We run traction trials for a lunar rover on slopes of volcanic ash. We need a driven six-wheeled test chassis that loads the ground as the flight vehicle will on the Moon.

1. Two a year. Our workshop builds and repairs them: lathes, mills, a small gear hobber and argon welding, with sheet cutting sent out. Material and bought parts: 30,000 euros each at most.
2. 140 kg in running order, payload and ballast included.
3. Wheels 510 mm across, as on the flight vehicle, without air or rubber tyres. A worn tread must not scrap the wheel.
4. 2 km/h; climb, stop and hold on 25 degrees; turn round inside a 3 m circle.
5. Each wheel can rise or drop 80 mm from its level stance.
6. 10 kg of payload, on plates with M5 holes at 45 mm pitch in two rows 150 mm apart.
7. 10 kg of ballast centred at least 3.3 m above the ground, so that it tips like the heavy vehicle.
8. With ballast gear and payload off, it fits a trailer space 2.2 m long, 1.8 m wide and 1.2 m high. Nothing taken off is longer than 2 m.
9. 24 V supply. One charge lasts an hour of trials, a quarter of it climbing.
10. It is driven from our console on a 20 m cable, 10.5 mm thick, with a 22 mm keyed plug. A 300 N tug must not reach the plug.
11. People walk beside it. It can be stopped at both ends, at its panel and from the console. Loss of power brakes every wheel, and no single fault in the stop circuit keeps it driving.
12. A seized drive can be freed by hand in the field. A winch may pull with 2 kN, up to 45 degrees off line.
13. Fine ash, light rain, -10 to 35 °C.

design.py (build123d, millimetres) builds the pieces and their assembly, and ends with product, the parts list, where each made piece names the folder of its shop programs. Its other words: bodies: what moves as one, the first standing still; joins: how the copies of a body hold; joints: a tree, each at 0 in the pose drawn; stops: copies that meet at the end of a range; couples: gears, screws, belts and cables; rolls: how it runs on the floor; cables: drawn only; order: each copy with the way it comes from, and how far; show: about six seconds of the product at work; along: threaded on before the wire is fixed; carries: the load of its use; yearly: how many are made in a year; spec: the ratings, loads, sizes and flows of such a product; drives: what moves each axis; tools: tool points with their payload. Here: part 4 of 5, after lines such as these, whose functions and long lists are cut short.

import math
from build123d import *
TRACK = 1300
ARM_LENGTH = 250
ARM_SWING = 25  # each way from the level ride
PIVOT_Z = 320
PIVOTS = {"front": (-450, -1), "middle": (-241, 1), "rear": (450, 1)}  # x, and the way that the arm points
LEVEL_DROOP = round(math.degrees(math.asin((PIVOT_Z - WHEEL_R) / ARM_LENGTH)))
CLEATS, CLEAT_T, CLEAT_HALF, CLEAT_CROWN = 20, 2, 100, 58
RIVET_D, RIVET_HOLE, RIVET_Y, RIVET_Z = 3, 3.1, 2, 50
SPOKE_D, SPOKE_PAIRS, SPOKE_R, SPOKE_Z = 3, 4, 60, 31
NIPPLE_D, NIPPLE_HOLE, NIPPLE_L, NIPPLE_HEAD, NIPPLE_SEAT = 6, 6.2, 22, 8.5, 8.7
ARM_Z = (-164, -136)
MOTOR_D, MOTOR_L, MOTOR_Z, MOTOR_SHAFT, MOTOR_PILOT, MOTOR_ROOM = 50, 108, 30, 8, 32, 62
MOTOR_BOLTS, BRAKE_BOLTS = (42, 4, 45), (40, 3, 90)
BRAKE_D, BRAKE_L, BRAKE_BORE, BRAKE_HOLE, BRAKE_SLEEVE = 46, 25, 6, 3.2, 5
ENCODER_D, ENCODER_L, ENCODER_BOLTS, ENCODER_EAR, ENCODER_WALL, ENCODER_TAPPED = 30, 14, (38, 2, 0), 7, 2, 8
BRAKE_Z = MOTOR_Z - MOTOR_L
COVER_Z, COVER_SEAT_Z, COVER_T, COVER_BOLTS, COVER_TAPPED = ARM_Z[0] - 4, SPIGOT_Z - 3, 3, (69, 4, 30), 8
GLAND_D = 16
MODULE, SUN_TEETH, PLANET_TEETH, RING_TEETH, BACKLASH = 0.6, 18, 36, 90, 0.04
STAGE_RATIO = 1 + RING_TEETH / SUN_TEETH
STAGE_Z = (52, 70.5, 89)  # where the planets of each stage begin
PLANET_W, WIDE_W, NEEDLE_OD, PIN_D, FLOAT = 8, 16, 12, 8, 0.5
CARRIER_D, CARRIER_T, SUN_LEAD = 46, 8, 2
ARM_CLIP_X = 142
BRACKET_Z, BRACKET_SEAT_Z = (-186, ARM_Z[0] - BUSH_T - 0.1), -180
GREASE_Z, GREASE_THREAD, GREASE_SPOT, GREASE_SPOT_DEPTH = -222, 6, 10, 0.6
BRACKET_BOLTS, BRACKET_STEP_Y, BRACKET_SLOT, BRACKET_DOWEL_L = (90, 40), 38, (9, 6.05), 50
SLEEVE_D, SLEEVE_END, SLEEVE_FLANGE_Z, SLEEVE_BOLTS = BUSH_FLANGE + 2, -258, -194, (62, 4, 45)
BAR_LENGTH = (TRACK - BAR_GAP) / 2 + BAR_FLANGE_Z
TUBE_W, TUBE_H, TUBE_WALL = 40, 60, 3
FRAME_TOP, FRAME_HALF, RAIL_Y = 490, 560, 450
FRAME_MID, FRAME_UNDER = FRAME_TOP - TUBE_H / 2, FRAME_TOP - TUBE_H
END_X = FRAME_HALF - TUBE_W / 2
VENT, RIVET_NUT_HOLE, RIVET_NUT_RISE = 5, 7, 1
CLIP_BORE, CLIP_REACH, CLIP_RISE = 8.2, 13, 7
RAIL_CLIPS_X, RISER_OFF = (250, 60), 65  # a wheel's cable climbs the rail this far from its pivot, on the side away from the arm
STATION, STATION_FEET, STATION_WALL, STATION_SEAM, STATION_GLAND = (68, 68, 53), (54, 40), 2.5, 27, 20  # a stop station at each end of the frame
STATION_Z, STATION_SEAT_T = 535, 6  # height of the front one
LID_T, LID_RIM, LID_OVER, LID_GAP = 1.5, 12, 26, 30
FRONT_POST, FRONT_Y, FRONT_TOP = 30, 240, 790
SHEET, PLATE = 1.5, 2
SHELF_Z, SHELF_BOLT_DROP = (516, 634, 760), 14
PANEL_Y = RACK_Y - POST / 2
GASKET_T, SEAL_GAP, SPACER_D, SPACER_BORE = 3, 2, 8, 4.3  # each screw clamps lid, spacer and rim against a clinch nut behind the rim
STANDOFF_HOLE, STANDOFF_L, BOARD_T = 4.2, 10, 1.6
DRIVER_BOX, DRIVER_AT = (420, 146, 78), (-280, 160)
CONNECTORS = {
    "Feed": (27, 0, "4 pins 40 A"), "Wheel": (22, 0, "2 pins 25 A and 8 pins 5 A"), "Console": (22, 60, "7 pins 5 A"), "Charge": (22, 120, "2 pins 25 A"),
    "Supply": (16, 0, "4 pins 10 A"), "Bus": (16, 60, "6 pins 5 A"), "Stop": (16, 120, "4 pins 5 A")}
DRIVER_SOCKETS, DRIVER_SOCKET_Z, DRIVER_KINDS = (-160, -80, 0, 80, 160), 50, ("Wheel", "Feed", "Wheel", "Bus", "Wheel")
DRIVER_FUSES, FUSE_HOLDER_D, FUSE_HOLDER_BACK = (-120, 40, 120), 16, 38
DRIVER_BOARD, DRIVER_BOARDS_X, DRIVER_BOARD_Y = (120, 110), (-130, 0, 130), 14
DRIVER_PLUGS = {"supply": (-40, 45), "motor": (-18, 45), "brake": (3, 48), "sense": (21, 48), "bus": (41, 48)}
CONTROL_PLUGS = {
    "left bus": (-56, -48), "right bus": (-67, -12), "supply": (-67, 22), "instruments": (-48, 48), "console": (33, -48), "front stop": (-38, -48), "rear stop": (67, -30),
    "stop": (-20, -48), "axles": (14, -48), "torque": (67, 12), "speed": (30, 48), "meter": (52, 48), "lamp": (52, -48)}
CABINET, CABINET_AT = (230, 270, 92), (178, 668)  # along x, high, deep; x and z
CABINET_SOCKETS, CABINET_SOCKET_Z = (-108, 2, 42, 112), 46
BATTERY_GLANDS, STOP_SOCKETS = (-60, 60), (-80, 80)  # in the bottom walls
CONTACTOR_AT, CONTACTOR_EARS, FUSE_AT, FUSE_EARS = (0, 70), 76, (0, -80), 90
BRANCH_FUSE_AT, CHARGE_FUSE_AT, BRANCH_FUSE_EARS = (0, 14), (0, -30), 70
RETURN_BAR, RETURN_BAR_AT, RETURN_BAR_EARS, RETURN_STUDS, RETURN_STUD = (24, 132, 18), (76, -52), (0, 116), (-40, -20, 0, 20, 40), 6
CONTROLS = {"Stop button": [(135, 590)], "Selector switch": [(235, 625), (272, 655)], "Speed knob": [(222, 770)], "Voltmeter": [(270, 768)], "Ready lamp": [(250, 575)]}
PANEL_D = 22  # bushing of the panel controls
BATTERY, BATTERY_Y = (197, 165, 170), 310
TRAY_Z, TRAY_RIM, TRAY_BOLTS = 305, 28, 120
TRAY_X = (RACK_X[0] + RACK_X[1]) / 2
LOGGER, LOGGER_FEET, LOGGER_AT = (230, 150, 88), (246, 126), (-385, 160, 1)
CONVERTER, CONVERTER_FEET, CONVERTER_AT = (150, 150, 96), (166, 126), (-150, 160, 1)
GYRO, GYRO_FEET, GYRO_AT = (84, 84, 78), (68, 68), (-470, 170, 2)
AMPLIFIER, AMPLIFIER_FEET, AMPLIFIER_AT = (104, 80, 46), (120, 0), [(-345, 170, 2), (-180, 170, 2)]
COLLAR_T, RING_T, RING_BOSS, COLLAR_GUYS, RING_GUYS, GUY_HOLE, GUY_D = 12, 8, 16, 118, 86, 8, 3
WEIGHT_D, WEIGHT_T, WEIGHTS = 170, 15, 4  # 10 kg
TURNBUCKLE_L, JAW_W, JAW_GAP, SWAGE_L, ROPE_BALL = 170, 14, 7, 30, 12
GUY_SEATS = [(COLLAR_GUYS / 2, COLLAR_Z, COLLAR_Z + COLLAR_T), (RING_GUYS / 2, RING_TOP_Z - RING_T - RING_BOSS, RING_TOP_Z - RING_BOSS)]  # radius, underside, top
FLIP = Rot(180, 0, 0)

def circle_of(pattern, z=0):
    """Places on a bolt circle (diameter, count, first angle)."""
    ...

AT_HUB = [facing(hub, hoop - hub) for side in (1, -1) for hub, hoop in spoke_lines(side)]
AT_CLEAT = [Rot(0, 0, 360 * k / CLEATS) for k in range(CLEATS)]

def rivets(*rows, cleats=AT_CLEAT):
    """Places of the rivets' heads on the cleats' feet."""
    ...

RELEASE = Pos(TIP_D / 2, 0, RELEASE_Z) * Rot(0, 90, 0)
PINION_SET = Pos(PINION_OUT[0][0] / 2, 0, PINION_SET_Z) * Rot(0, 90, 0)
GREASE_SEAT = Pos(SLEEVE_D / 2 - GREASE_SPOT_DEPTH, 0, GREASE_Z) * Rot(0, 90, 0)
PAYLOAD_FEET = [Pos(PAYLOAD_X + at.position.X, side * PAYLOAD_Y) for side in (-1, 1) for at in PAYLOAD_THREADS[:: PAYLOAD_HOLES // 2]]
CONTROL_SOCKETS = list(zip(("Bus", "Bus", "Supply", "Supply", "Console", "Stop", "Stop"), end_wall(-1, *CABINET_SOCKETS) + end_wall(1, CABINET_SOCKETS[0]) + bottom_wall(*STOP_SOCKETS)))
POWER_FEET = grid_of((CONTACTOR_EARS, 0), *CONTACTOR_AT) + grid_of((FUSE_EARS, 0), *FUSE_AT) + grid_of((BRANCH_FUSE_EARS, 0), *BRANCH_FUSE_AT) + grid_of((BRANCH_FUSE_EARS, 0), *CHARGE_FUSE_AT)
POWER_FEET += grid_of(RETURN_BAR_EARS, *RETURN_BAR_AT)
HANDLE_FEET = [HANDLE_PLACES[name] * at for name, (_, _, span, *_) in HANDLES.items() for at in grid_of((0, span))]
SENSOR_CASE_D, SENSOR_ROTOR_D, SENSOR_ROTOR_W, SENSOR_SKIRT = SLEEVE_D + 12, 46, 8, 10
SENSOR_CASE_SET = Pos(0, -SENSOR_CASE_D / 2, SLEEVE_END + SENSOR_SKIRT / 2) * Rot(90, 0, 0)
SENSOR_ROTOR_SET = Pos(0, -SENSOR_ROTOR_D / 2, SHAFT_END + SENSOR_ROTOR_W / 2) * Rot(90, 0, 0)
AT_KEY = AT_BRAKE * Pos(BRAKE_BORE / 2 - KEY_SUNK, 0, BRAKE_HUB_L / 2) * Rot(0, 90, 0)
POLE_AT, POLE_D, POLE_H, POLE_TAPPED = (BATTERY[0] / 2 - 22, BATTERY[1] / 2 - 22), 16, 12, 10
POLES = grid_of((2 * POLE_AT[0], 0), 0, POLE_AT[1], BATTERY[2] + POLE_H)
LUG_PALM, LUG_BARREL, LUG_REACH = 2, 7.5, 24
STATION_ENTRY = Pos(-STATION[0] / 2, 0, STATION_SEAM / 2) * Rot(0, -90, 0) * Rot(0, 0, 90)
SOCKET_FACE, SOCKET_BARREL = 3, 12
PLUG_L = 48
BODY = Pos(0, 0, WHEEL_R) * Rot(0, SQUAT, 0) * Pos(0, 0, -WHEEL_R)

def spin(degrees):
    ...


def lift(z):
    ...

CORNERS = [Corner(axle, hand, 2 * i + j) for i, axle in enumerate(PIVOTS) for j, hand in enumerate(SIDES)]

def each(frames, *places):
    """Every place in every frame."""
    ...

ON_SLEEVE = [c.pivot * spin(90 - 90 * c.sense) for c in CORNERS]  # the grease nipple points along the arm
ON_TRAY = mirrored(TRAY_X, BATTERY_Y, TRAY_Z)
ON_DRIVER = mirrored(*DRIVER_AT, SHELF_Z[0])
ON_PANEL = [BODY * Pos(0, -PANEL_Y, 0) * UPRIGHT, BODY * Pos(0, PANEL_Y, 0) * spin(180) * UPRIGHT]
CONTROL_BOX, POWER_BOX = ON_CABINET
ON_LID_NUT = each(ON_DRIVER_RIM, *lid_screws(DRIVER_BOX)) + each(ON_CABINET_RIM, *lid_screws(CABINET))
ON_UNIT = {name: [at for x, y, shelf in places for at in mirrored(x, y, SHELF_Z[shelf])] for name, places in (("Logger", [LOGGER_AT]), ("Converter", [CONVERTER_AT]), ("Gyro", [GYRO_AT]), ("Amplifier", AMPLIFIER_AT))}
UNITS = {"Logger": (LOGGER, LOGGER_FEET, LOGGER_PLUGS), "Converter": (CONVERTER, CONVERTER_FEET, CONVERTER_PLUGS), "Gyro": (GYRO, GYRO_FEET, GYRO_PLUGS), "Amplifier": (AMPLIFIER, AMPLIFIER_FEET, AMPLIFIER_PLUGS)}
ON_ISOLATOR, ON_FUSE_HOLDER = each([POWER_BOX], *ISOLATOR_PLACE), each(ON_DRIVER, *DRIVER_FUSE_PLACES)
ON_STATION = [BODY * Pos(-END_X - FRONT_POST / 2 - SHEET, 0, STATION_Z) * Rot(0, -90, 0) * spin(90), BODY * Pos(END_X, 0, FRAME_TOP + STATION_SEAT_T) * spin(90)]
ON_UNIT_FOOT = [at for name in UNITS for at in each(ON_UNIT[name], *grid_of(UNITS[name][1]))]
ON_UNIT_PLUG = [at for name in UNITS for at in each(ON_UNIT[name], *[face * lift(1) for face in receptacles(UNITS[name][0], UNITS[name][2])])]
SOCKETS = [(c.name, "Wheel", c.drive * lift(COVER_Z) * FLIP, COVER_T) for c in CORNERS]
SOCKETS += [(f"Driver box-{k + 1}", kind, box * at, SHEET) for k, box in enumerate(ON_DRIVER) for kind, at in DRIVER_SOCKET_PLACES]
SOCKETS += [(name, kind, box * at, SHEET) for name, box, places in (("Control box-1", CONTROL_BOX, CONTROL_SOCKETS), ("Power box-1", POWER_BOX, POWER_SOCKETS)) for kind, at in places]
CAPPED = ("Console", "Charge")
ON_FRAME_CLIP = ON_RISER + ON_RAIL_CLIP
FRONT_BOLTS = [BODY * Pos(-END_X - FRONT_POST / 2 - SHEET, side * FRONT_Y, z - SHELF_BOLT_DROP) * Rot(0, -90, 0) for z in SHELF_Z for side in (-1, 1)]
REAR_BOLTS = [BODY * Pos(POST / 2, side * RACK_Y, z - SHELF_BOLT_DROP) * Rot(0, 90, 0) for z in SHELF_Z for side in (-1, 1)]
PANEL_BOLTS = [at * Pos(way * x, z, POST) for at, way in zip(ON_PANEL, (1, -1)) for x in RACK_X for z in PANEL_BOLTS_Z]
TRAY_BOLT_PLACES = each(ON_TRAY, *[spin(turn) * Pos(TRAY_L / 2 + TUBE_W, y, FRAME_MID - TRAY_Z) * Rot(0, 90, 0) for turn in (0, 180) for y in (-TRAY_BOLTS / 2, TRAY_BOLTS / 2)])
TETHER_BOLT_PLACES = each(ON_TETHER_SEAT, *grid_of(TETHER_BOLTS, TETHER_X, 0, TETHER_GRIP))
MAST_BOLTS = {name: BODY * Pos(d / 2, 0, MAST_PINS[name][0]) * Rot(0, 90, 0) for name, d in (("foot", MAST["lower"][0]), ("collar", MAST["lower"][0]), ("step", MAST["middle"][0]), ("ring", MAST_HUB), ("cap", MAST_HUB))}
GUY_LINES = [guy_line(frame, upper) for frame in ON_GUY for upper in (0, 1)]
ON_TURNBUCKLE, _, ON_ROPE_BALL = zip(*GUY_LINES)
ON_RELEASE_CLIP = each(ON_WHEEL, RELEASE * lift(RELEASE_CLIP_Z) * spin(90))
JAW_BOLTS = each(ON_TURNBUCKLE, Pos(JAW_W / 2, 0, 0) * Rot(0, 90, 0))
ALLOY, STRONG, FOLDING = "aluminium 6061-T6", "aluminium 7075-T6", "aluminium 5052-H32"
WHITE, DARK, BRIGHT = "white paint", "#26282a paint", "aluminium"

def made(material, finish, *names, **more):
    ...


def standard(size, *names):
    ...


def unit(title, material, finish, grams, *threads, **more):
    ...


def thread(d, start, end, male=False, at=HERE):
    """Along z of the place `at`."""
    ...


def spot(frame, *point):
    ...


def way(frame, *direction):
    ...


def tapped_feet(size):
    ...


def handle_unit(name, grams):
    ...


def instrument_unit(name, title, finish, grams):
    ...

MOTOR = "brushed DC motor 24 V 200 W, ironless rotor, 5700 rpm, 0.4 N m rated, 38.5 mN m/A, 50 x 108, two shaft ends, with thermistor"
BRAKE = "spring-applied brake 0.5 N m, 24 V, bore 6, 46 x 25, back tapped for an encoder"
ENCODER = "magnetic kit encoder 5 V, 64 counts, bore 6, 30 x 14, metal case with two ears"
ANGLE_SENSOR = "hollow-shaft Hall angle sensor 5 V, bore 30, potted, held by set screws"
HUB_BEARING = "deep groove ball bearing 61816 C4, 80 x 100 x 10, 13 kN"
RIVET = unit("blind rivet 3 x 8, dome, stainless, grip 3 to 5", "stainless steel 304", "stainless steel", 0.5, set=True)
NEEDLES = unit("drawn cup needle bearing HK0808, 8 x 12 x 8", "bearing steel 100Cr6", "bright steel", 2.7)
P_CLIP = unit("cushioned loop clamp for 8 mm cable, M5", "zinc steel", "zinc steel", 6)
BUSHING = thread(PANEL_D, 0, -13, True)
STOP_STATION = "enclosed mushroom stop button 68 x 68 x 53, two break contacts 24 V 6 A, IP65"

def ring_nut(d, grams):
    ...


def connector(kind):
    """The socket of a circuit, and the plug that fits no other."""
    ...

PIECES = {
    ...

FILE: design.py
    **made(FOLDING, DARK, "Battery tray", "Battery strap", "Driver box", "Driver rim", "Driver lid", "Control box", "Power box", "Cabinet frame", "Control panel", "Power panel"),
    **made("FR4", "green", "Driver board", "Control board"),
    **standard("ISO4762 M3x8", "Board screw", "Encoder screw"),
    **standard("ISO4762 M3x10", "Cover screw"),
    **standard("ISO4762 M3x30", "Brake screw"),
    **standard("ISO4762 M4x10", "Lid screw"),
    **standard("ISO4762 M4x8", "Station screw"),
    **standard("ISO4762 M4x20", "Motor screw"),
    **standard("ISO4762 M4x80", "Ring screw"),
    **standard("ISO4762 M5x8", "Box screw"),
    **standard("ISO4762 M5x10", "Arm clip screw", "Switchgear screw", "Handle screw", "Instrument screw", "Payload rail screw"),
    **standard("ISO4762 M5x16", "Hub screw", "Frame clip screw"),
    **standard("ISO4762 M5x40", "Front shelf bolt"),
    **standard("ISO4762 M5x50", "Rear shelf bolt", "Panel bolt"),
    **standard("ISO4762 M6x10", "Rack screw", "Pole screw"),
    **standard("ISO4762 M6x12", "Bar screw"),
    **standard("ISO4762 M6x14", "Strap bolt"),
    **standard("ISO4762 M6x20", "Sleeve screw"),
    **standard("ISO4762 M6x25", "Jaw bolt"),
    **standard("ISO4762 M6x30", "Pivot screw"),
    **standard("ISO4762 M6x40", "Drive screw"),
    **standard("ISO4762 M6x45", "Tether bolt"),
    **standard("ISO4762 M6x50", "Tray bolt"),
    **standard("ISO4762 M8x55", "Stop screw"),
    **standard("ISO4762 M8x60", "Bracket screw"),
    **standard("ISO4762 M8x70", "Upper mast bolt"),
    **standard("ISO4762 M8x80", "Anchor screw"),
    **standard("ISO4762 M10x100", "Lower mast bolt"),
    **standard("ISO4026 M3x4", "Pinion set screw"),
    **standard("ISO4026 M4x6", "Sensor case screw"),
    **standard("ISO4026 M4x8", "Sensor rotor screw"),
    **standard("ISO7040 M5", "Front shelf nut", "Rear shelf nut", "Panel nut"),
    **standard("ISO7040 M6", "Tray nut", "Strap nut", "Jaw nut", "Tether nut"),
    **standard("ISO7040 M8", "Upper mast nut"),
    **standard("ISO7040 M10", "Lower mast nut"),
    **standard("ISO2338 4x12", "Ring dowel"),
    **standard("ISO2338 6x12", "Anchor dowel"),
    **standard("ISO2338 6x50", "Bracket dowel"),
    **standard("CLINCH M4", "Lid nut", "Station nut"),
    **standard("CLINCH M5", "Box nut", "Instrument nut"),
    **standard("STANDOFF M3x10", "Standoff"),
    **standard("GLAND M16", "Battery gland"),
    **standard("GLAND M20", "Station gland"),
    "Hub bearing outer": unit(HUB_BEARING, "bearing steel", "ground steel", 70),
    "Hub bearing inner": unit(HUB_BEARING, "bearing steel", "ground steel", 82),
    "Hub seal": unit("rotary shaft seal 85 x 105 x 10, type AS with dust lip, nbr", "rubber", "black rubber", 52),
    "Tread rivet": RIVET,
    "Hoop rivet": RIVET,
    "Damper spring": unit("compression spring 2.2 x 12.5, free length 30, 6 active coils, ground ends, 36 N/mm", "spring steel", "zinc steel", 7.5),
    "Hub circlip": unit("spiral retaining ring, a circlip without lugs, for shaft 80, groove 76.5 x 2.65", "spring steel", "blackened spring steel", 30, flexible=True),
    "Pivot circlip": unit("shaft circlip DIN 471 30 x 1.5, groove 28.6 x 1.6", "spring steel", "blackened spring steel", 3, flexible=True),
    "Output O-ring": unit("O-ring 21 x 2, NBR", "rubber NBR", "black rubber", 0.3),
    "Needle bearing": NEEDLES,
    "Output needle bearing": NEEDLES,
    "Planet pin": unit("hardened and ground pin 8 h6 x 16, steel", "hardened steel, 60 HRC", "ground steel", 6.3),
    "Long planet pin": unit("hardened and ground pin 8 h6 x 26, steel", "hardened steel, 60 HRC", "ground steel", 10.2),
    "Pivot bush": unit("flanged bronze bush ISO 4379 30 x 38 x 20, flange 46 x 4, with grease grooves", "phosphor bronze", "bronze", 92),
    "Pivot seal": unit("V-ring V-50A, for shaft 48 to 53, nbr", "rubber NBR", "black rubber", 5),
    "Pivot washer": unit("support washer DIN 988 SS 30 x 42 x 2.5, hardened and ground", "spring steel", "ground steel", 13),
    "Grease nipple": unit("grease nipple M6, DIN 71412 A, straight", "zinc steel", "zinc steel", 3.1, thread(GREASE_THREAD, -5.5, 0, True)),
    "Brake key": unit("parallel key DIN6885 A 2 x 2 x 6, steel C45", "steel C45", "steel", 0.2),
    "Lid spacer": unit("round spacer M4 x 2, bore 4.3, outside 8, stainless", "stainless steel 304", "stainless steel", 0.6),
    "Tether clamp": unit("half of a clamp DIN 3015-1, size 1A, bore 10, aluminium", "aluminium", BRIGHT, 34),
    "Nipple": unit("spoke nipple M3 x 22", "brass", "nickel", 4, thread(SPOKE_D, -NIPPLE_L, 2.5)),
    "Motor case": unit(MOTOR, "steel", "black paint", 720, *[thread(4, 0, -9, at=at) for at in circle_of(MOTOR_BOLTS, MOTOR_Z)], *[thread(3, 0, 9, at=at) for at in circle_of(BRAKE_BOLTS, BRAKE_Z)]),
    "Motor rotor": unit(MOTOR, "steel", "copper", 380),
    "Brake body": unit(BRAKE, "mild steel S235", "zinc steel", 177, *[thread(3, 0, -ENCODER_TAPPED, at=at) for at in circle_of(ENCODER_BOLTS, BRAKE_L)]),
    "Brake disc": unit(BRAKE, "steel", "black", 13),
    "Encoder case": unit(ENCODER, "aluminium", "black paint", 18),
    "Encoder disc": unit(ENCODER, "steel", "steel", 8),
    "Angle sensor case": unit(ANGLE_SENSOR, "aluminium", "black paint", 85, thread(4, 0, -6, at=SENSOR_CASE_SET)),
    "Angle sensor rotor": unit(ANGLE_SENSOR, "aluminium", BRIGHT, 25, thread(4, 0, -8, at=SENSOR_ROTOR_SET)),
    "Arm clip": P_CLIP,
    "Frame clip": P_CLIP,
    "Rivet nut": unit("blind rivet nut M5, flat head, sheet 0.5-3, steel", "zinc steel", "zinc steel", 2, thread(5, -6.5, -12)),
    "Release clip": unit("R-clip 2 mm, for 8 to 10 mm pin, DIN11024, zinc-plated", "spring steel", "zinc steel", 2.4, flexible=True),
    "Battery": unit("sealed AGM battery 12 V 40 Ah, 197 x 165 x 170, M6 poles", "ABS", "black plastic", 12500, *[thread(6, 0, -POLE_TAPPED, at=at) for at in POLES]),
    "Pole lug": unit("bare ring terminal 16 mm2, M6", "copper, tinned", "tin", 4.9),
    "Pole cover": unit("push-on insulating cover for an M6 battery pole", "rubber EPDM", "black rubber", 10),
    **{name: piece for kind in CONNECTORS for name, piece in connector(kind).items()},
    "Instrument plug": unit("circular cable plug 22 mm with coupling ring, keyed to its own receptacle on the instrument", "aluminium", "nickel", 34, thread(PANEL_D, 0, SOCKET_BARREL - 1)),
    "Dust cap": unit("screw cap for a 22 mm socket, without contacts", "aluminium", "nickel", 15, thread(PANEL_D, 0, SOCKET_BARREL - 1)),
    "Large socket nut": ring_nut(27, 11),
    "Socket nut": ring_nut(22, 9),
    "Small socket nut": ring_nut(16, 3),
    "Control nut": ring_nut(PANEL_D, 9),
    "Gland nut": ring_nut(GLAND_D, 3),
    "Fuse nut": ring_nut(FUSE_HOLDER_D, 3),
    "Drive fuse": unit("sealed panel fuse holder, 16 mm, with fuse 20 A 32 V, 6.3 x 32", "PBT-GF30", "black plastic", 16, thread(FUSE_HOLDER_D, 0, -12, True)),
    "Charge fuse": unit("fuse holder with blade fuse 20 A 32 V, stud terminals", "PBT-GF30", "black plastic", 50, *tapped_feet((BRANCH_FUSE_EARS, 0))),
    "Stop station base": unit(STOP_STATION, "ABS", "light grey plastic", 71, thread(STATION_GLAND, 0, -STATION_WALL, at=STATION_ENTRY)),
    "Stop station lid": unit(STOP_STATION, "ABS", "yellow plastic", 40),
    "Stop station button": unit(STOP_STATION, "PA6", "red plastic", 28),
    "Contactor": unit("DC contactor 100 A, coil 24 V 8 W", "PBT-GF30", "black plastic", 380, *tapped_feet((CONTACTOR_EARS, 0))),

    "Main fuse": unit("fuse holder with bolt-down fuse 60 A 32 V", "PBT-GF30", "black plastic", 90, *tapped_feet((FUSE_EARS, 0))),
    "Branch fuse": unit("fuse holder with blade fuse 10 A 32 V, stud terminals", "PBT-GF30", "black plastic", 50, *tapped_feet((BRANCH_FUSE_EARS, 0))),
    "Return bar": unit("insulated bus bar 150 A 48 V, tinned copper, five M6 stud terminals", "PBT-GF30", "black plastic", 150, *tapped_feet(RETURN_BAR_EARS)),
    "Stop button": unit("latching mushroom stop switch, 22 mm, two break contacts 24 V 6 A", "PA6", "red plastic", 56, BUSHING),
    "Selector switch": unit("selector switch 22 mm, 3 positions, 24 V 3 A", "PA6", "light grey plastic", 50, BUSHING),
    "Speed knob": unit("panel potentiometer 22 mm, 10 kohm", "PA6", "light grey plastic", 35, BUSHING),
    "Voltmeter": unit("panel voltmeter 22 mm mount, 0 to 40 V", "PC", "grey plastic", 45, BUSHING),
    "Ready lamp": unit("panel indicator lamp 22 mm, LED, 24 V DC, white", "PC", "white plastic", 20, BUSHING),
    "Isolator": unit("battery isolator switch 100 A 32 V, 22 mm mount", "PA6", "red plastic", 140, BUSHING),
    **handle_unit("Handle", 80),
    **handle_unit("Small handle", 30),
    "Lid pillar": unit("hexagon standoff M6 x 30, male-female, aluminium", "aluminium", BRIGHT, 12, thread(6, 0, -8, True), thread(6, LID_GAP, LID_GAP - 12)),
    "Turnbuckle": unit("rigging screw M6, jaw and swage terminal for 3 mm rope, with lock nuts, stainless", "stainless steel 316", "stainless steel", 100),
    "Rope ball": unit("swage ball 12 mm for 3 mm rope, stainless", "stainless steel 316", "stainless steel", 6),
    **instrument_unit("Logger", "data logger 24 V 8 W, 16 channels, cased", DARK, 1700),
    **instrument_unit("Converter", "DC-DC converter 24 V to 24 V 60 W, isolated, cased", "grey paint", 1200),
    **instrument_unit("Gyro", "gyro inclinometer, two axes, 24 V 5 W", DARK, 700),
    **instrument_unit("Amplifier", "measuring amplifier 24 V 2 W, cased", WHITE, 350),
}

BODIES, JOINTS, COUPLES, STOPS, JOINS, DRIVES, ORDER = {"chassis": []}, [], [], [], [], [], []
OUT, IN = (0, 0, 1), (0, 0, -1)


def named(piece, count, first=0):
    return [f"{piece}-{first + k + 1}" for k in range(count)]


def join(kind, pieces, hosts):
    """Each piece to its host, or all to the one."""
    hosts = [hosts] * len(pieces) if isinstance(hosts, str) else hosts
    JOINS.extend([piece, host, kind] for piece, host in zip(pieces, hosts, strict=True))


def put(pieces, frame=None, direction=OUT, travel=0):
    """A step of assembly: the pieces come from that direction of the frame."""
    step = {"put": [pieces] if isinstance(pieces, str) else pieces}
    return step | {"from": way(frame, *direction), "travel": travel} if frame else step


def put_by(pieces, frame, *moves):
    """The pieces' way out, as several straight moves in the frame."""
    return put(pieces) | {"path": [[round(v, 4) for v in (frame * Pos(*move)).position - frame.position] for move in moves]}


def put_each(pieces, frames, travel, direction=OUT):
    return [put(piece, frame, direction, travel) for piece, frame in zip(pieces, frames, strict=True)]


def group(name, *steps_in_it):
    return {"group": name, "steps": list(steps_in_it)}


def hinge(name, on, frame, **more):
    return {"name": name, "type": "hinge", "on": on, "moves": name, "at": spot(frame, 0, 0, 0), "axis": [0, 1, 0], **more}


def planets_of(c, stage):
    """Planets of a stage, and the needle bearings of each."""
    if stage < 2:
        which = range(3 * stage, 3 * stage + 3)
        return c.copies("Planet", 6, *which), [[name] for name in c.copies("Needle bearing", 6, *which)]
    return c.copies("Wide planet", 3), [c.copies("Output needle bearing", 6, 2 * k, 2 * k + 1) for k in range(3)]


def add_motion(c):
    one, many = c.copy, c.copies
    arm, wheel, rotor = f"{c.name} arm", f"{c.name} wheel", f"{c.name} rotor"
    carriers = [f"{c.name} carrier 1", f"{c.name} carrier 2", wheel]
    BODIES[arm] = [
        *map(one, ("Swing arm", "Pivot shaft", "Bar flange", "Bar cover", "Pivot circlip", "Angle sensor rotor", "Sensor rotor screw", "Drive housing", "Drive cover", "Motor case", "Brake body", "Encoder case")),
        *map(one, ("Ring gear", "Gear cover", "Wear sleeve", "Hub circlip", "Arm clip", "Arm clip screw", "Wheel socket", "Socket nut", "Wheel plug", "Damper spring")),
        *map(one, ("Seal disc", "Pivot washer")), *many("Damper shoe", 2), *many("Cover screw", 4), *many("Encoder screw", 2),
        *many("Pivot screw", 4), *many("Drive screw", 6), *many("Motor screw", 4), *many("Brake screw", 3), *many("Ring dowel", 2), *many("Ring screw", 4), *many("Thrust washer", 3), *many("Hub bearing inner", 2)]
    BODIES[wheel] = [
        *map(one, ("Hub shell", "Hub cap", "Release pin", "Release clip", "Hub seal", "Output shaft", "Output O-ring", "Centre hoop", "Tread mesh")), *many("Tread rivet", 2 * CLEATS), *many("Hoop rivet", CLEATS),
        *many("Hub bearing outer", 2), *many("Hub screw", 4), *many("Long planet pin", 3), *many("Side hoop", 2), *many("Tread shoulder", 2), *many("Cleat", CLEATS), *many("Spoke", 16), *many("Nipple", 16)]
    BODIES[rotor] = [*map(one, ("Motor rotor", "Brake key", "Brake disc", "Encoder disc", "Motor pinion", "Pinion set screw"))]
    BODIES[carriers[0]] = [*many("Carrier", 2, 0), one("Sun"), *many("Planet pin", 6, 0, 1, 2)]
    BODIES[carriers[1]] = [*many("Carrier", 2, 1), one("Wide sun"), *many("Planet pin", 6, 3, 4, 5)]

    pointing = PIVOTS[c.axle][1]
    bump, rebound = (round(pointing * (LEVEL_DROOP + swing - c.droop), 2) for swing in (-ARM_SWING, ARM_SWING))
    JOINTS.append(hinge(arm, "chassis", c.pivot * lift(BRACKET_Z[1]), range=sorted((bump, rebound)), flexes=one("Torsion bar")))
    rebound_stop, bump_stop = many("Stop rubber", 2)[:: c.sense]
    STOPS.extend([{"joint": arm, "at": bump, "between": [one("Swing arm"), bump_stop]}, {"joint": arm, "at": rebound, "between": [one("Swing arm"), rebound_stop]}])
    JOINTS.append(hinge(wheel, arm, c.drive))
    JOINTS.append(hinge(rotor, arm, c.drive * lift(MOTOR_Z)))
    suns = [(rotor, one("Motor pinion")), (carriers[0], one("Sun")), (carriers[1], one("Wide sun"))]
    for stage in (2, 1, 0):
        if stage < 2:
            JOINTS.append(hinge(carriers[stage], arm, c.drive * lift(STAGE_Z[stage] + PLANET_W + CARRIER_T / 2)))
        planets, needles = planets_of(c, stage)
        for k, at in enumerate(c.planets[stage]):
            name = f"{c.name} planet {stage + 1}{'abc'[k]}"
            BODIES[name] = [planets[k], *needles[k]]
            JOINTS.append(hinge(name, carriers[stage], at * lift(PLANET_W / 2)))
            COUPLES.append({"follows": name, "drive": carriers[stage], "ratio": -RING_TEETH / PLANET_TEETH, "between": [planets[k], one("Ring gear")]})
            join("press", needles[k], planets[k])
        COUPLES.append({"follows": suns[stage][0], "drive": name, "ratio": -STAGE_RATIO * PLANET_TEETH / RING_TEETH, "between": [suns[stage][1], planets[-1]]})
    # 0.37 N m rated and 0.62 at the 16 A limit, times 216, at 75 %; the driver holds the motor to 4500 rpm, which give 2 km/h.
    DRIVES.append({"joint": wheel, "by": [one("Motor case"), one("Motor rotor")], "rated": 60, "peak": 100, "speed": 125, "brake": True})


def add_joins(c):
    one, many = c.copy, c.copies
    # Argon arc, as are the frame's seams. The hoops are also welded to themselves where their ends meet
    join("weld", many("Side hoop", 2), many("Tread shoulder", 2))
    for host in many("Side hoop", 2) + many("Tread shoulder", 2):
        join("weld", many("Cleat", CLEATS), host)
    join("press", [one("Wear sleeve")], one("Drive housing"))
    join("press", [one("Hub seal"), *many("Hub bearing outer", 2)], one("Hub shell"))
    join("press", many("Ring dowel", 2), one("Drive housing"))
    join("snap", [one("Hub circlip"), one("Pivot circlip"), one("Release clip")], [one("Drive housing"), one("Pivot shaft"), one("Release pin")])
    join("press", [one("Brake key"), one("Brake disc"), one("Encoder disc")], one("Motor rotor"))
    join("press", many("Planet pin", 6), many("Carrier", 2, 0, 0, 0, 1, 1, 1))
    join("press", [one("Sun"), one("Wide sun")], many("Carrier", 2))
    join("press", many("Long planet pin", 3), one("Output shaft"))
    join("press", [*many("Pivot bush", 2), one("Pivot seal")], one("Pivot sleeve"))
    join("glue", [one("Seal disc")], one("Swing arm"))
    join("press", [one("Bracket dowel")], named("Rail", 2)[c.side > 0])


def motor_wheel(c):
    """Built on the bench: motor, gear stages, wheel, and the three together."""
    one, many, d = c.copy, c.copies, c.drive
    order = [group(
        f"{c.name} motor", put([one("Motor case"), one("Motor rotor")]), put(one("Motor pinion"), d, OUT, 20), put(one("Pinion set screw"), c.rotor * PINION_SET, OUT, 10),
        put(one("Brake key"), c.rotor * AT_KEY, OUT, 5), put([one("Brake body"), one("Brake disc")], d, IN, 50), put(many("Brake screw", 3), d, IN, 35),
        put([one("Encoder case"), one("Encoder disc")], d, IN, 20), put(many("Encoder screw", 2), d, IN, 20))]
    for stage in range(3):
        planets, needles = planets_of(c, stage)
        if stage < 2:
            carrier = [put(many("Carrier", 2, stage)), put(one(("Sun", "Wide sun")[stage]), d, OUT, 12), put(many("Planet pin", 6, *range(3 * stage, 3 * stage + 3)), d, IN, 12)]
        else:
            carrier = [put(one("Output shaft")), put(many("Long planet pin", 3), d, IN, 14)]
        for k, planet_copy in enumerate(planets):
            order.append(group(planet_copy, put(planet_copy), *[put(needle, d, side, 12) for needle, side in zip(needles[k], (IN, OUT))]))
        order.append(group(f"{c.name} stage {stage + 1}", *carrier, *[put(f"@{planet_copy}", d, IN, 20) for planet_copy in planets]))
    order.append(group(
        f"{c.name} rim", put(one("Tread mesh")), put(one("Centre hoop"), d, OUT, 80), *put_each(many("Tread shoulder", 2), (d, d * FLIP), 20), *put_each(many("Side hoop", 2), (d, d * FLIP), 20),
        *put_each(many("Cleat", CLEATS), each([c.wheel], *AT_CLEAT), 60, (1, 0, 0)),
        *put_each(many("Tread rivet", 2 * CLEATS) + many("Hoop rivet", CLEATS), each([c.wheel], *rivets(RIVET_Z, -RIVET_Z), *rivets(0)), 10)))
    order.append(group(
        f"{c.name} laced wheel", put(f"@{c.name} rim"), put(one("Hub shell"), d, OUT, 180),
        *put_each(many("Spoke", 16), each([c.wheel], *AT_HUB), 220), *put_each(many("Nipple", 16), each([c.wheel], *AT_HUB), 70)))
    order.append(group(f"{c.name} cover", put(one("Drive cover")), *sockets(c.name)))
    bearings = list(zip(many("Hub bearing outer", 2), many("Hub bearing inner", 2)))
    order.append(group(
        f"{c.name} hub", put(f"@{c.name} laced wheel"), put(list(bearings[0]), d, IN, 35), put(one("Hub seal"), d, IN, 20), put(list(bearings[1]), d, OUT, 20)))
    order.append(group(
        f"{c.name} drive", put(one("Drive housing")), put(one("Wear sleeve"), d, OUT, 120), put(f"@{c.name} motor", d, IN, 220), put(many("Motor screw", 4), d, OUT, 35),
        put(f"@{c.name} cover", d, IN, 10), put(many("Cover screw", 4), d, IN, 30), put(many("Ring dowel", 2), d, OUT, 14), put(one("Ring gear"), d, OUT, 20),
        *[step for k in range(3) for step in (put(many("Thrust washer", 3, k), d, OUT, 80), put(f"@{c.name} stage {k + 1}", d, OUT, 80))],
        put(one("Gear cover"), d, OUT, 50), put(many("Ring screw", 4), d, OUT, 90), put(one("Output O-ring"), d, OUT, 30),
        put(f"@{c.name} hub", d, OUT, 270), put(one("Hub circlip"), d, OUT, 130), put(one("Hub cap"), d, OUT, 130), put(many("Hub screw", 4), d, OUT, 20),
        put(one("Release pin"), c.wheel * RELEASE, OUT, 70), put(one("Release clip"), ON_RELEASE_CLIP[c.number], (1, 0, 0), 16)))
    return order


def suspension(c):
    """Bracket, arm and damper are put together on the bench, with the bracket lying flat; the torsion bar goes in on the frame."""
    one, many, p = c.copy, c.copies, c.pivot
    inner_shoe, outer_shoe = many("Damper shoe", 2)
    return [
        group(f"{c.name} sleeve", put(one("Pivot sleeve")), *put_each(many("Pivot bush", 2), (p, p * FLIP), 20), put(one("Grease nipple"), ON_SLEEVE[c.number] * GREASE_SEAT, OUT, 10)),
        group(f"{c.name} swing arm", put(one("Swing arm")), put(one("Seal disc"), p, IN, 5)),
        group(
            f"{c.name} bracket", put(one("Pivot bracket")), put(f"@{c.name} sleeve", p, IN, 30), put(many("Sleeve screw", 4), p, IN, 25), put(one("Pivot seal"), p, OUT, 12),
            put(one("Damper track"), p, OUT, 10), put(many("Stop post", 2), p, OUT, 10), put(many("Stop rubber", 2), p, OUT, 40),
            put(f"@{c.name} swing arm", p, OUT, 40), put(one("Pivot shaft"), p, OUT, 150), put(one("Pivot washer"), p, IN, 20), put(one("Pivot circlip"), p, IN, 20),
            *[put(piece, p, OUT, 40) for piece in (inner_shoe, one("Damper spring"), outer_shoe, one("Damper bridge"))], put(many("Stop screw", 2), p, OUT, 60)),
        put(one("Bracket dowel"), p, OUT, BRACKET_DOWEL_L), put(f"@{c.name} bracket", p, OUT, 130), put_by(one("Bracket plate"), p, (0, 0, -65), (0, -380, 0)), put_by(many("Bracket screw", 4), p, (0, 0, -65), (0, -380, 0)),
        put([one("Angle sensor case"), one("Angle sensor rotor")], p, IN, 35), put([one("Sensor case screw"), one("Sensor rotor screw")], p, (0, -1, 0), 20),
        put(one("Torsion bar"), p, OUT, BAR_LENGTH + 10), put(one("Bar flange"), p, OUT, 25), put(one("Bar cover"), p, OUT, 10), put(many("Pivot screw", 4), p, OUT, 35), put(one("Bar screw"), p, OUT, 15),
        put(one("Arm clip"), p, IN, 10), put(one("Arm clip screw"), p, IN, 14)]


def wheel_on_arm(c):
    """The motor-wheel comes tested from the bench, and is plugged in."""
    return [put(f"@{c.name} drive", c.drive, OUT, 60), put(c.copies("Drive screw", 6), c.drive, IN, 45), put(c.copy("Wheel plug"), c.drive, IN, 14)]


def bolted(bolts, nuts, frames, length, behind=12):
    return put_each(bolts, frames, length + 5) + put_each(nuts, frames, behind, IN)


def frame_weldment():
    rails, ends, gussets, posts = named("Rail", 2), named("End member", 2), named("Corner gusset", 4), named("Middle post", 2) + named("Rear post", 2)
    tubes = named("Front post tube", len(FRONT_BOLTS)) + named("Rack post tube", len(REAR_BOLTS + PANEL_BOLTS)) + named("Cross member tube", len(TRAY_BOLT_PLACES))
    in_posts = named("Front post", 2) * len(SHELF_Z) + posts[:2] * len(SHELF_Z) + [posts[k] for k in (0, 0, 2, 2, 1, 1, 3, 3)]
    join("weld", tubes, in_posts + [f"Cross member-{n}" for n in (3, 3, 1, 1, 2, 2, 4, 4)])
    join("weld", ends + named("Cross member", 4) + ["Mast foot-1"], "Spine-1")
    join("weld", ends * 2, [rails[0]] * 2 + [rails[1]] * 2)
    join("weld", named("Cross member", 4), rails * 2)
    join("weld", gussets * 2, [rails[1], rails[1], rails[0], rails[0], ends[1], ends[0], ends[0], ends[1]])
    join("weld", named("Guy lug", 4), gussets)
    join("weld", named("Tow pad", 2) + named("Front post", 2) + ["Station seat-1", "Tether seat-1"], ends + ends[:1] * 2 + ends[1:] * 2)
    join("weld", named("Tow eye", 2), named("Tow pad", 2))
    join("weld", posts + named("Post cap", 4), named("Cross member", 4) + posts)
    return [
        put("Spine-1"), put(named("Cross member", 4), BODY, OUT, 70), put(ends, BODY, OUT, 70), put(rails, BODY, OUT, 70), put(gussets, BODY, OUT, 10), put(named("Guy lug", 4), BODY, OUT, 10),
        put(named("Tow pad", 2), BODY, OUT, 60), put(named("Tow eye", 2), BODY, OUT, 40), put(["Mast foot-1", "Station seat-1", "Tether seat-1"], BODY, OUT, 10),
        put(named("Front post", 2) + posts, BODY, OUT, 10), put(named("Post cap", 4), BODY, OUT, 10),
        *put_each(tubes, FRONT_BOLTS + REAR_BOLTS + PANEL_BOLTS + TRAY_BOLT_PLACES, 45)]


def frame_clips():
    count = len(ON_FRAME_CLIP)
    join("crimp", named("Rivet nut", count), [f"Rail-{n}" for n in (1, 2, 1, 2, 1, 2, 1, 1, 2, 2)])
    return [step for piece in ("Rivet nut", "Frame clip", "Frame clip screw") for step in put_each(named(piece, count), ON_FRAME_CLIP, 20)]


def anchors():
    join("press", named("Anchor dowel", 3), named("Bar anchor", 3))
    order = []
    for k in range(3):
        order += [group(f"anchor {k + 1}", put(f"Bar anchor-{k + 1}"), put(f"Anchor dowel-{k + 1}", BODY, OUT, 12)), put(f"@anchor {k + 1}", BODY, IN, 10)]
    return order + [put(named("Anchor plate", 3), BODY, OUT, 10), put(named("Anchor screw", 6), BODY, OUT, 85)]


def batteries():
    join("glue", named("Battery pad", 2), named("Battery strap", 2))
    join("press", named("Pole cover", 4), named("Pole screw", 4))
    order = []
    for k, at in enumerate(ON_TRAY):
        n = k + 1
        order += [put(f"Battery tray-{n}", BODY, IN, 190), *bolted(named("Tray bolt", 4, 4 * k), named("Tray nut", 4, 4 * k), TRAY_BOLT_PLACES[4 * k : 4 * n], 50)]
        order += [put(f"Battery-{n}", BODY, OUT, 200), group(f"strap {n}", put(f"Battery strap-{n}"), put(f"Battery pad-{n}", BODY, IN, 180)), put(f"@strap {n}", BODY, OUT, 200)]
        order += [put(named("Strap bolt", 2, 2 * k), BODY, IN, 20), put(named("Strap nut", 2, 2 * k), BODY, OUT, 200)]
    return order


def poles():
    """The batteries are connected last of all."""
    return [put(named(piece, 4), BODY, OUT, 25) for piece in ("Pole lug", "Pole screw", "Pole cover")]


SOCKET_NUTS = {27: "Large socket nut", 22: "Socket nut", 16: "Small socket nut"}


def socket_copies(*carriers):
    """For each socket of these: its place, and the names of itself, its nut, and its plug or cap."""
    counts = {}
    for carrier, kind, at, _ in SOCKETS:
        pieces = (f"{kind} socket", SOCKET_NUTS[CONNECTORS[kind][0]], "Dust cap" if kind in CAPPED else f"{kind} plug")
        counts |= {piece: counts.get(piece, 0) + 1 for piece in pieces}
        if carrier in carriers:
            yield at, *[f"{piece}-{counts[piece]}" for piece in pieces]


def sockets(carrier):
    return [step for at, socket, nut, _ in socket_copies(carrier) for step in (put(socket, at, OUT, 22), put(nut, at, IN, 20))]


LID_SCREWS = len(ON_LID_NUT) // 4  # on each of the four boxes


def boxed(box, rim, frame, number, inserts):
    """A box is welded to its rim, and then gets its standoffs, and its self-clinching nuts from behind the rim."""
    nuts = named("Lid nut", LID_SCREWS, LID_SCREWS * number)
    join("weld", [box], rim)
    join("press", nuts, rim)
    join("press", inserts, box)
    return [put(box), put(rim, frame, OUT, 5), put(nuts, frame, IN, 5)] + ([put(inserts, frame, OUT, 15)] if inserts else [])


def shut(gasket_copy, lid, frame, number, travel):
    spacers, screws = (named(piece, LID_SCREWS, LID_SCREWS * number) for piece in ("Lid spacer", "Lid screw"))
    return [put(gasket_copy, frame, OUT, 5), put(spacers, frame, OUT, 5), put(lid, frame, OUT, travel), put(screws, frame, OUT, 14)]


def shelves():
    """The instruments go in last, from the side or from above, and come out again with the shelves in place."""
    join("press", named("Station nut", 4), "Front panel-1")
    order = [group("front panel", put("Front panel-1"), put(named("Station nut", 4), BODY, (1, 0, 0), 5)), put("@front panel", BODY, (-1, 0, 0), 10)]
    for k, shelf in enumerate(("Shelf-1", "Shelf-2", "Top shelf-1")):
        if k:
            nuts = named("Instrument nut", 16, 16 * (k - 1))
            join("press", nuts, shelf)
            rails = [put(named("Payload rail", 2), BODY, OUT, 10), put(named("Payload rail screw", len(PAYLOAD_FEET)), BODY, IN, 14)] if k == 2 else []
            order += [group(shelf, put(shelf), put(nuts, BODY, IN, 5), *rails)]
        order += [put(f"@{shelf}" if k else shelf, BODY, OUT, 360)]
        for end, inward in (("Front", 1), ("Rear", -1)):
            order += [put(named(f"{end} shelf bolt", 2, 2 * k), BODY, (-inward, 0, 0), 55)]
            order += [put_by(nut, BODY, (16 * inward, 0, 0), *([(0, 0, -6), (0, 130 * side, 0)] if k else [(0, 0, -100)])) for nut, side in zip(named(f"{end} shelf nut", 2, 2 * k), (-1, 1))]
    for k, at in enumerate(ON_DRIVER):
        box = f"Driver box-{k + 1}"
        order += [group(
            box, *boxed(box, f"Driver rim-{k + 1}", at, k, named("Standoff", 12, 12 * k) + named("Box nut", 4, 4 * k)), put(named("Driver board", 3, 3 * k), at, OUT, 80),
            put(named("Board screw", 12, 12 * k), at, OUT, 80), *sockets(box), *bolted(named("Drive fuse", 3, 3 * k), named("Fuse nut", 3, 3 * k), ON_FUSE_HOLDER[3 * k : 3 * k + 3], FUSE_HOLDER_BACK, FUSE_HOLDER_BACK),
            *shut(f"Driver gasket-{k + 1}", f"Driver lid-{k + 1}", at, k, 5))]
        side = 2 * k - 1
        order += [put_by(f"@{box}", BODY, (0, 130 * side, 0), (60, 0, 0), (0, 260 * side, 0)), put(named("Box screw", 4, 4 * k), at, IN, 12)]
    for name in ("Logger", "Converter"):
        order += [put_by(unit_copy, at, (0, 0, 2), (0, -200, 0)) for unit_copy, at in zip(named(name, 2), ON_UNIT[name])]
    return order + [put(named("Gyro", 2) + named("Amplifier", 4), BODY, OUT, 10), put(named("Instrument screw", len(ON_UNIT_FOOT)), BODY, OUT, 140)]


def stop_stations():
    """Each lid comes off for the screws of its base."""
    order = []
    for k, at in enumerate(ON_STATION):
        base, lid, button, gland = (f"{piece}-{k + 1}" for piece in ("Stop station base", "Stop station lid", "Stop station button", "Station gland"))
        order += [put(base, at, OUT, 10), put(named("Station screw", 4, 4 * k), at, OUT, 40), put(gland, at * STATION_ENTRY, OUT, 12), put([lid, button], at, OUT, 20)]
    return order


def tether_clamp():
    return [*[put(half, BODY, OUT, 10) for half in named("Tether clamp", 2)], *bolted(named("Tether bolt", 2), named("Tether nut", 2), TETHER_BOLT_PLACES, 45, 15)]


def cabinets():
    """The switchgear is fitted on the bench; the board goes in from outside, with the cabinets in place."""
    near, far = ON_PANEL
    controls = [name for kind, places in CONTROLS.items() for name in named(kind, len(places))]
    order = [
        group("control panel", put("Control panel-1"), put(controls, near, OUT, 45), put(named("Control nut", len(controls)), near, IN, 45), put(["Handle-1", "Small handle-1"], near, OUT, 5), put(named("Handle screw", len(HANDLE_FEET)), near, IN, 14)),
        group("control box", *boxed("Control box-1", "Cabinet frame-1", near, 2, named("Standoff", 6, 24)), *sockets("Control box-1")),
        group("power box", *boxed("Power box-1", "Cabinet frame-2", far, 3, []), put(["Contactor-1", "Main fuse-1", "Branch fuse-1", "Charge fuse-1", "Return bar-1"], far, OUT, 95), put(named("Switchgear screw", len(POWER_FEET)), far, IN, 14),
              *sockets("Power box-1"), *bolted(["Isolator-1"], [f"Control nut-{len(controls) + 1}"], ON_ISOLATOR, 40, 40), put(named("Battery gland", 2), BODY, IN, 12), put(named("Gland nut", 2), BODY, OUT, 10))]
    for k, (box, at) in enumerate(zip(("@control box", "@power box"), ON_PANEL)):
        order += [put_by(box, at, (0, 0, -3), (0, 360, 0)), put(named("Panel bolt", 4, 4 * k), at, OUT, 55), put_by(named("Panel nut", 4, 4 * k), at, (0, 0, -20), (0, 400, 0))]
    order += [put("Control board-1", near, OUT, 100), put(named("Board screw", 6, 24), near, OUT, 100)]
    order += shut("Cabinet gasket-1", "@control panel", near, 2, 50) + shut("Cabinet gasket-2", "Power panel-1", far, 3, 50)
    order += put_each(named("Instrument plug", len(ON_UNIT_PLUG)), ON_UNIT_PLUG, 14)
    for at, _, _, plug in socket_copies("Driver box-1", "Driver box-2", "Control box-1", "Power box-1"):
        behind_mast = way(at, *OUT) == way(BODY, -1, 0, 0)
        order += [put_by(plug, BODY, (-14, 0, 0), (0, 0, 400)) if behind_mast else put(plug, at, OUT, 14)]
    return order + [put("Rack lid-1", BODY, OUT, 20), put(named("Lid pillar", 4), BODY, OUT, 12), put("Rack lid-2", BODY, OUT, 20), put(named("Rack screw", 4), BODY, OUT, 14)]


def mast():
    """The cross bolts are shear pins, with their lock nuts only snug. The guys are set to 300 N."""
    join("linked", named("Turnbuckle", 8), [lug for lug in named("Guy lug", 4) for _ in GUY_SEATS])

    def pinned(size, k, place, length):
        return bolted([f"{size} mast bolt-{k}"], [f"{size} mast nut-{k}"], [MAST_BOLTS[place]], length)

    return [
        put("Lower mast-1", BODY, OUT, 400), put("Lower mast bolt-1", BODY, (1, 0, 0), 420), put_by("Lower mast nut-1", BODY, (-17, 0, 0), (0, -30, 0), (10, -30, 0), (0, -400, 0)),
        put("Mast collar-1", BODY, OUT, 160), put("Middle mast-1", BODY, OUT, 180), *pinned("Lower", 2, "collar", 100),
        put("Mast reducer-1", BODY, OUT, 130), put("Top mast-1", BODY, OUT, 160), *pinned("Upper", 1, "step", 70), put("Guy ring-1", BODY, OUT, 170), *pinned("Upper", 2, "ring", 70), put(named("Rope ball", 8), BODY, OUT, 30),
        *[put(weight, BODY, OUT, 120) for weight in named("Mast weight", WEIGHTS)], put("Weight pad-1", BODY, OUT, 55), put("Mast cap-1", BODY, OUT, 55), *pinned("Upper", 3, "cap", 70),
        *put_each(named("Turnbuckle", 8), ON_TURNBUCKLE, 30), *bolted(named("Jaw bolt", 8), named("Jaw nut", 8), JAW_BOLTS, 25)]


for corner in CORNERS:
    add_motion(corner)
    add_joins(corner)
# Screws in tapped holes, set screws and spoke nipples are locked with medium thread-locking compound, the faces of hub cap
# and drive cover are bedded in sealant, and the gear stages, the pivots, the splines and the gap ahead of the hub's seal are packed with grease; none of these is drawn
ORDER += frame_weldment() + anchors() + frame_clips()
for corner in CORNERS:
    ORDER += suspension(corner) + motor_wheel(corner) + wheel_on_arm(corner)
ORDER += batteries() + shelves() + stop_stations() + tether_clamp() + cabinets() + mast() + poles()

# ---------------------------------------------------------------- cables
ROPE, SHEATH, BRAID = "stainless steel", "black rubber", "#b8b8b0 plastic"
CABLES = []


def point(body, frame, place, heading):
    return [body, spot(frame, *place), way(frame, *heading)]


def run(d, frame, *corners, body="chassis"):
    """Points of a cable that is laid straight from corner to corner, and bent as gently as they allow."""
    corners = [Vector(*corner) for corner in corners]
    legs = [b - a for a, b in zip(corners, corners[1:])]
    turns = [0, *[math.tan(math.radians(a.get_angle(b)) / 2) for a, b in zip(legs, legs[1:])], 0]
    room = [(leg.length - 1) / max(a + b, 0.01) for leg, a, b in zip(legs, turns, turns[1:])]
    cuts = [0, *[turn * min(6 * d, a, b) for turn, a, b in zip(turns[1:], room, room[1:])], 0]
    points = []
    for k, leg in enumerate(legs):
        along = leg.normalized()
        if turns[k] > 0.4:
            before = legs[k - 1].normalized()
            bulge = cuts[k] / turns[k] * (math.hypot(1, turns[k]) - 1)
            points.append(point(body, frame, corners[k] + (along - before).normalized() * bulge, along + before))
        points += [point(body, frame, corners[k] + along * cuts[k], along), point(body, frame, corners[k + 1] - along * cuts[k + 1], along)]
    return points


def cable(d, through, finish=SHEATH):
    CABLES.append({"d": d, "finish": finish, "through": through})


def lead(d, frame, *corners, finish=SHEATH, body="chassis"):
    cable(d, run(d, frame, *corners, body=body), finish)


def on_side(side, *corners):
    """Corners that are given by their distance from the middle."""
    return [(x, side * y, z) for x, y, z in corners]


def plug_end(name, k, at=None):
    """Where a cable leaves the k-th plug of an instrument, counted from the front."""
    size, _, plugs = UNITS[name]
    x, y, shelf = at or {"Logger": LOGGER_AT, "Converter": CONVERTER_AT, "Gyro": GYRO_AT}[name]
    return x + plugs[k][0], y + size[1] / 2 + 1 + PLUG_L, SHELF_Z[shelf] + plugs[k][1]


def out_to(end, y):
    return end[0], y, end[2]


PLUG_REACH = SOCKET_FACE + 1 + PLUG_L
DRIVER_ENDS = [(DRIVER_AT[0] + x, DRIVER_AT[1] + DRIVER_BOX[1] / 2 + PLUG_REACH, SHELF_Z[0] + DRIVER_SOCKET_Z) for x in DRIVER_SOCKETS]
CABINET_Y = PANEL_Y - PLATE - CABINET[2] + CABINET_SOCKET_Z
CABINET_ENDS = [(CABINET_AT[0] - CABINET[0] / 2 - PLUG_REACH, CABINET_Y, CABINET_AT[1] + z) for z in CABINET_SOCKETS]
WHEEL_CABLE, FEED_CABLE, SIGNAL_CABLE, BATTERY_CABLE, STOP_CABLE = 8, 10, 7, 8, 6
SOCKET_BACK, CONTROL_BACK = 18, CABINET[2] + SEAL_GAP + 2 * PLATE - 40
BOARD_TOP = STANDOFF_L + BOARD_T


def guys():
    for buckle, mouth, ball in GUY_LINES:
        ends = [(buckle, TURNBUCKLE_L - SWAGE_L), (buckle, (mouth.position - buckle.position).length - 16), (mouth, 0), (ball, ROPE_BALL / 2)]
        cable(GUY_D, [point("chassis", frame, (0, 0, z), OUT) for frame, z in ends], ROPE)


def wheel_cables(c):
    """From the drive's plug along the arm, in a slack loop under the pivot, and up the rail to the driver box."""
    arm, up, d = f"{c.name} arm", c.sense, WHEEL_CABLE
    plug, inside, clip = COVER_Z - PLUG_REACH, COVER_Z + SOCKET_BACK, (up * CLIP_REACH, ARM_Z[0] - CLIP_RISE)
    x, y = PIVOTS[c.axle][0] - PIVOTS[c.axle][1] * RISER_OFF, RAIL_Y - TUBE_W / 2 - RIVET_NUT_RISE - CLIP_RISE
    end = DRIVER_ENDS[c.number // 2 * 2]
    on_rail = (RAIL_Y - CLIP_REACH, FRAME_TOP + RIVET_NUT_RISE + CLIP_RISE)
    top = [(x, y, FRAME_TOP + 45), (x - 70, *on_rail), (end[0] + 80, *on_rail)] if c.axle == "rear" else [(x, y, FRAME_TOP + 15)]
    cable(d, [
        *run(d, c.arm, (ARM_LENGTH, 0, plug), (ARM_LENGTH, 0, plug - 30), (198, 4, plug - 30), (172, *clip), (ARM_CLIP_X - 12, *clip), body=arm),
        point(arm, c.arm, (72, -36 * up, -222), (-0.55, -0.8 * up, -0.25)),
        *run(d, BODY, *on_side(c.side, (x, y, PIVOT_Z + 10), *top, out_to(end, 360), end))])
    for turn, across, lands in ((0, MOTOR_D, BRAKE_Z + 3), (180, MOTOR_D, BRAKE_Z + 3), (60, BRAKE_D, BRAKE_Z - 12), (270, ENCODER_D, BRAKE_Z - BRAKE_L - 6)):
        r = across / 2 + 1.45
        lead(2.8, c.drive * spin(turn), (4, 0, inside), (4, 0, inside + 8), (r, 0, inside + 18), (r, 0, lands), body=arm)


def sensor_lead(c):
    """From an arm's angle sensor up the outside of the stack, and in a bow down to an amplifier. Its ties aren't drawn"""
    x, k = PIVOTS[c.axle][0], c.number // 2
    y, low, high = TRACK / 2 + SLEEVE_END - 8, FRAME_UNDER - 14, FRONT_TOP + 70
    ex, ey, ez = plug_end("Amplifier", 1, AMPLIFIER_AT[k // 2])
    ex += (-3, 3, 0)[k]
    rise = {
        "front": [(-505, 275, low + 40), (-505, 275, high), (ex - 50, ey, high)],
        "middle": [(x, 340, FRAME_TOP), (x, 340, 700), (x, 290, high - 20), (ex + 30, ey, high - 10)],
        "rear": [(x - 40, 408, low), (-130, 408, low), (-130, 408, FRAME_TOP + 20), (-70, 280, high - 40), (ex + 30, ey, high - 20)]}[c.axle]
    lead(4, BODY, *on_side(c.side, (x, y, PIVOT_Z + SENSOR_CASE_D / 2), (x, y, low), *rise, (ex, ey + 30, high - 40), (ex, ey + 30, ez), (ex, ey, ez)), finish=BRAID)

def stop_cables():
    """From the control box down, and under the frame to the station at each end. Their ties aren't drawn"""
    start, low, y = CABINET_AT[1] - CABINET[1] / 2 - PLUG_REACH, FRAME_UNDER - 16, -CABINET_Y
    front_x, rear_z = -END_X - FRONT_POST / 2 - SHEET - STATION_SEAM / 2, FRAME_TOP + STATION_SEAT_T + STATION_SEAM / 2
    ends = [(front_x, y, low), (front_x, y, STATION_Z), (front_x, -10, STATION_Z)], [(END_X - 50, y, low), (END_X - 50, y, rear_z + 5), (END_X, y, rear_z), (END_X, -10, rear_z)]
    for x, end in zip(STOP_SOCKETS, ends):
        lead(STOP_CABLE, BODY, (CABINET_AT[0] + x, y, start), (CABINET_AT[0] + x, y, low), *end)


def stack_cables(side):
    """Each driver box takes power from the power box and its bus from the control box, one of them from across the chassis."""
    own, across, _, instruments = CABINET_ENDS
    near, far, outside = DRIVER_ENDS[3], DRIVER_ENDS[1], 352
    own_d, across_d = (FEED_CABLE, SIGNAL_CABLE)[::side]
    lead(own_d, BODY, *on_side(side, own, (-45, *own[1:]), (-45, 300, own[2]), (-90, outside, 640), (near[0], outside, 640), out_to(near, outside), near))
    x, over = -58, across[2] + 11 * side
    lead(across_d, BODY, *on_side(side, out_to(across, -CABINET_Y), (x, -CABINET_Y, over), (x, 340, over), (-150, 385, 630), (-260, 385, 640), (far[0], outside, 640), out_to(far, outside), far))
    feed, supply = plug_end("Converter", 1), plug_end("Converter", 0)
    lead(SIGNAL_CABLE, BODY, *on_side(side, instruments, (-70, *instruments[1:]), (feed[0], 200, 815), (feed[0], 322, 775), out_to(feed, 322), feed))
    starts = [plug_end("Gyro", 0), *[plug_end("Amplifier", 0, at) for at in AMPLIFIER_AT], supply]
    for k, start in enumerate(starts):
        end = plug_end("Logger", k)
        lead(SIGNAL_CABLE, BODY, *on_side(side, start, out_to(start, 322), out_to(end, 322), end), finish=BRAID if k < 3 else SHEATH)


def battery_cables():
    """The two batteries in series: plus and minus of the pair rise into the power box."""
    y, z = BATTERY_Y - POLE_AT[1] - LUG_REACH, TRAY_Z + PLATE + BATTERY[2] + POLE_H + LUG_BARREL / 2
    front, rear = TRAY_X - POLE_AT[0], TRAY_X + POLE_AT[0]
    plus, minus = (CABINET_AT[0] - x for x in BATTERY_GLANDS)
    inside, low = CABINET_AT[1] - CABINET[1] / 2 + 9, FRAME_UNDER - 32

    def pole(x, side):
        return on_side(side, (x, y, z), (x, 180, z), (x, 180, low))

    lead(BATTERY_CABLE, BODY, *pole(front, -1), *pole(front, 1)[::-1])
    lead(BATTERY_CABLE, BODY, *pole(rear, 1), (plus, CABINET_Y, low), (plus, CABINET_Y, inside), finish="red rubber")
    lead(BATTERY_CABLE, BODY, *pole(rear, -1), (minus, CABINET_Y, low), (minus, CABINET_Y, inside))


def driver_wiring(box):
    y, z, holder = SOCKET_BACK - DRIVER_BOX[1] / 2, DRIVER_SOCKET_Z, FUSE_HOLDER_BACK - DRIVER_BOX[1] / 2
    for k, (board_x, fuse) in enumerate(zip(DRIVER_BOARDS_X, DRIVER_FUSES)):
        wheel, power, bus = DRIVER_SOCKETS[2 * k], DRIVER_SOCKETS[1] + 5 * k - 5, DRIVER_SOCKETS[3] + 3 * k - 3
        lead(3, box, (power, y, z + 3), (power, holder + 22, z + 12), (fuse - 2, holder + 22, z + 12), (fuse - 2, holder, z), finish="red plastic")
        leads = (
            ("motor", 4, "red", (wheel - 5, y, z), 0), ("brake", 3, "grey", (wheel, y, z), 3), ("sense", 3, "grey", (wheel + 5, y, z), 0),
            ("supply", 3, "red", (fuse + 2, holder, z), 6), ("supply", 3, "black", (power, y, z - 3), 16), ("bus", 3, "grey", (bus, y, z), -7))
        for plug, d, colour, (x, start, height), rise in leads:
            at = (board_x + DRIVER_PLUGS[plug][0] + (3.6 if colour == "black" else -3.6) * (plug == "supply"), DRIVER_BOARD_Y + DRIVER_PLUGS[plug][1])
            lead(d, box, (x, start, height), (x, start + 14, height), (0.7 * x + 0.3 * at[0], start + 39, z + rise), (*at, z + rise), (*at, BOARD_TOP), finish=f"{colour} plastic")


def control_wiring():
    """The lead of each control lies in a bight, 200 mm or more, so that the panel is plugged in while it is held off the box."""
    z = CABINET_SOCKET_Z
    for (_, at), plug in zip(CONTROL_SOCKETS, ("left bus", "right bus", "supply", "instruments", "console", "front stop", "rear stop")):
        lead(4, CONTROL_BOX, *[(at * lift(-SOCKET_BACK - reach)).position for reach in (0, 18)], (*CONTROL_PLUGS[plug], z - 6), (*CONTROL_PLUGS[plug], BOARD_TOP), finish="grey plastic")
    bights = {"stop": [(45, -122), (70, -95)], "axles": [(-45, 70), (-72, 45)], "torque": [(100, 95), (68, 95)], "speed": [(-72, 122), (-72, 90)], "meter": [(-40, 108), (-40, 76)], "lamp": [(40, 30), (14, 22)]}
    for (cx, cy), (plug, bight) in zip([at for places in CONTROLS.values() for at in places], bights.items()):
        at, level = (cx - CABINET_AT[0], cy - CABINET_AT[1]), CONTROL_BACK - 16
        lead(3, CONTROL_BOX, *[(*at, height) for height in (CONTROL_BACK, level)], *[(*corner, level) for corner in (*bight, CONTROL_PLUGS[plug])], (*CONTROL_PLUGS[plug], BOARD_TOP), finish="grey plastic")
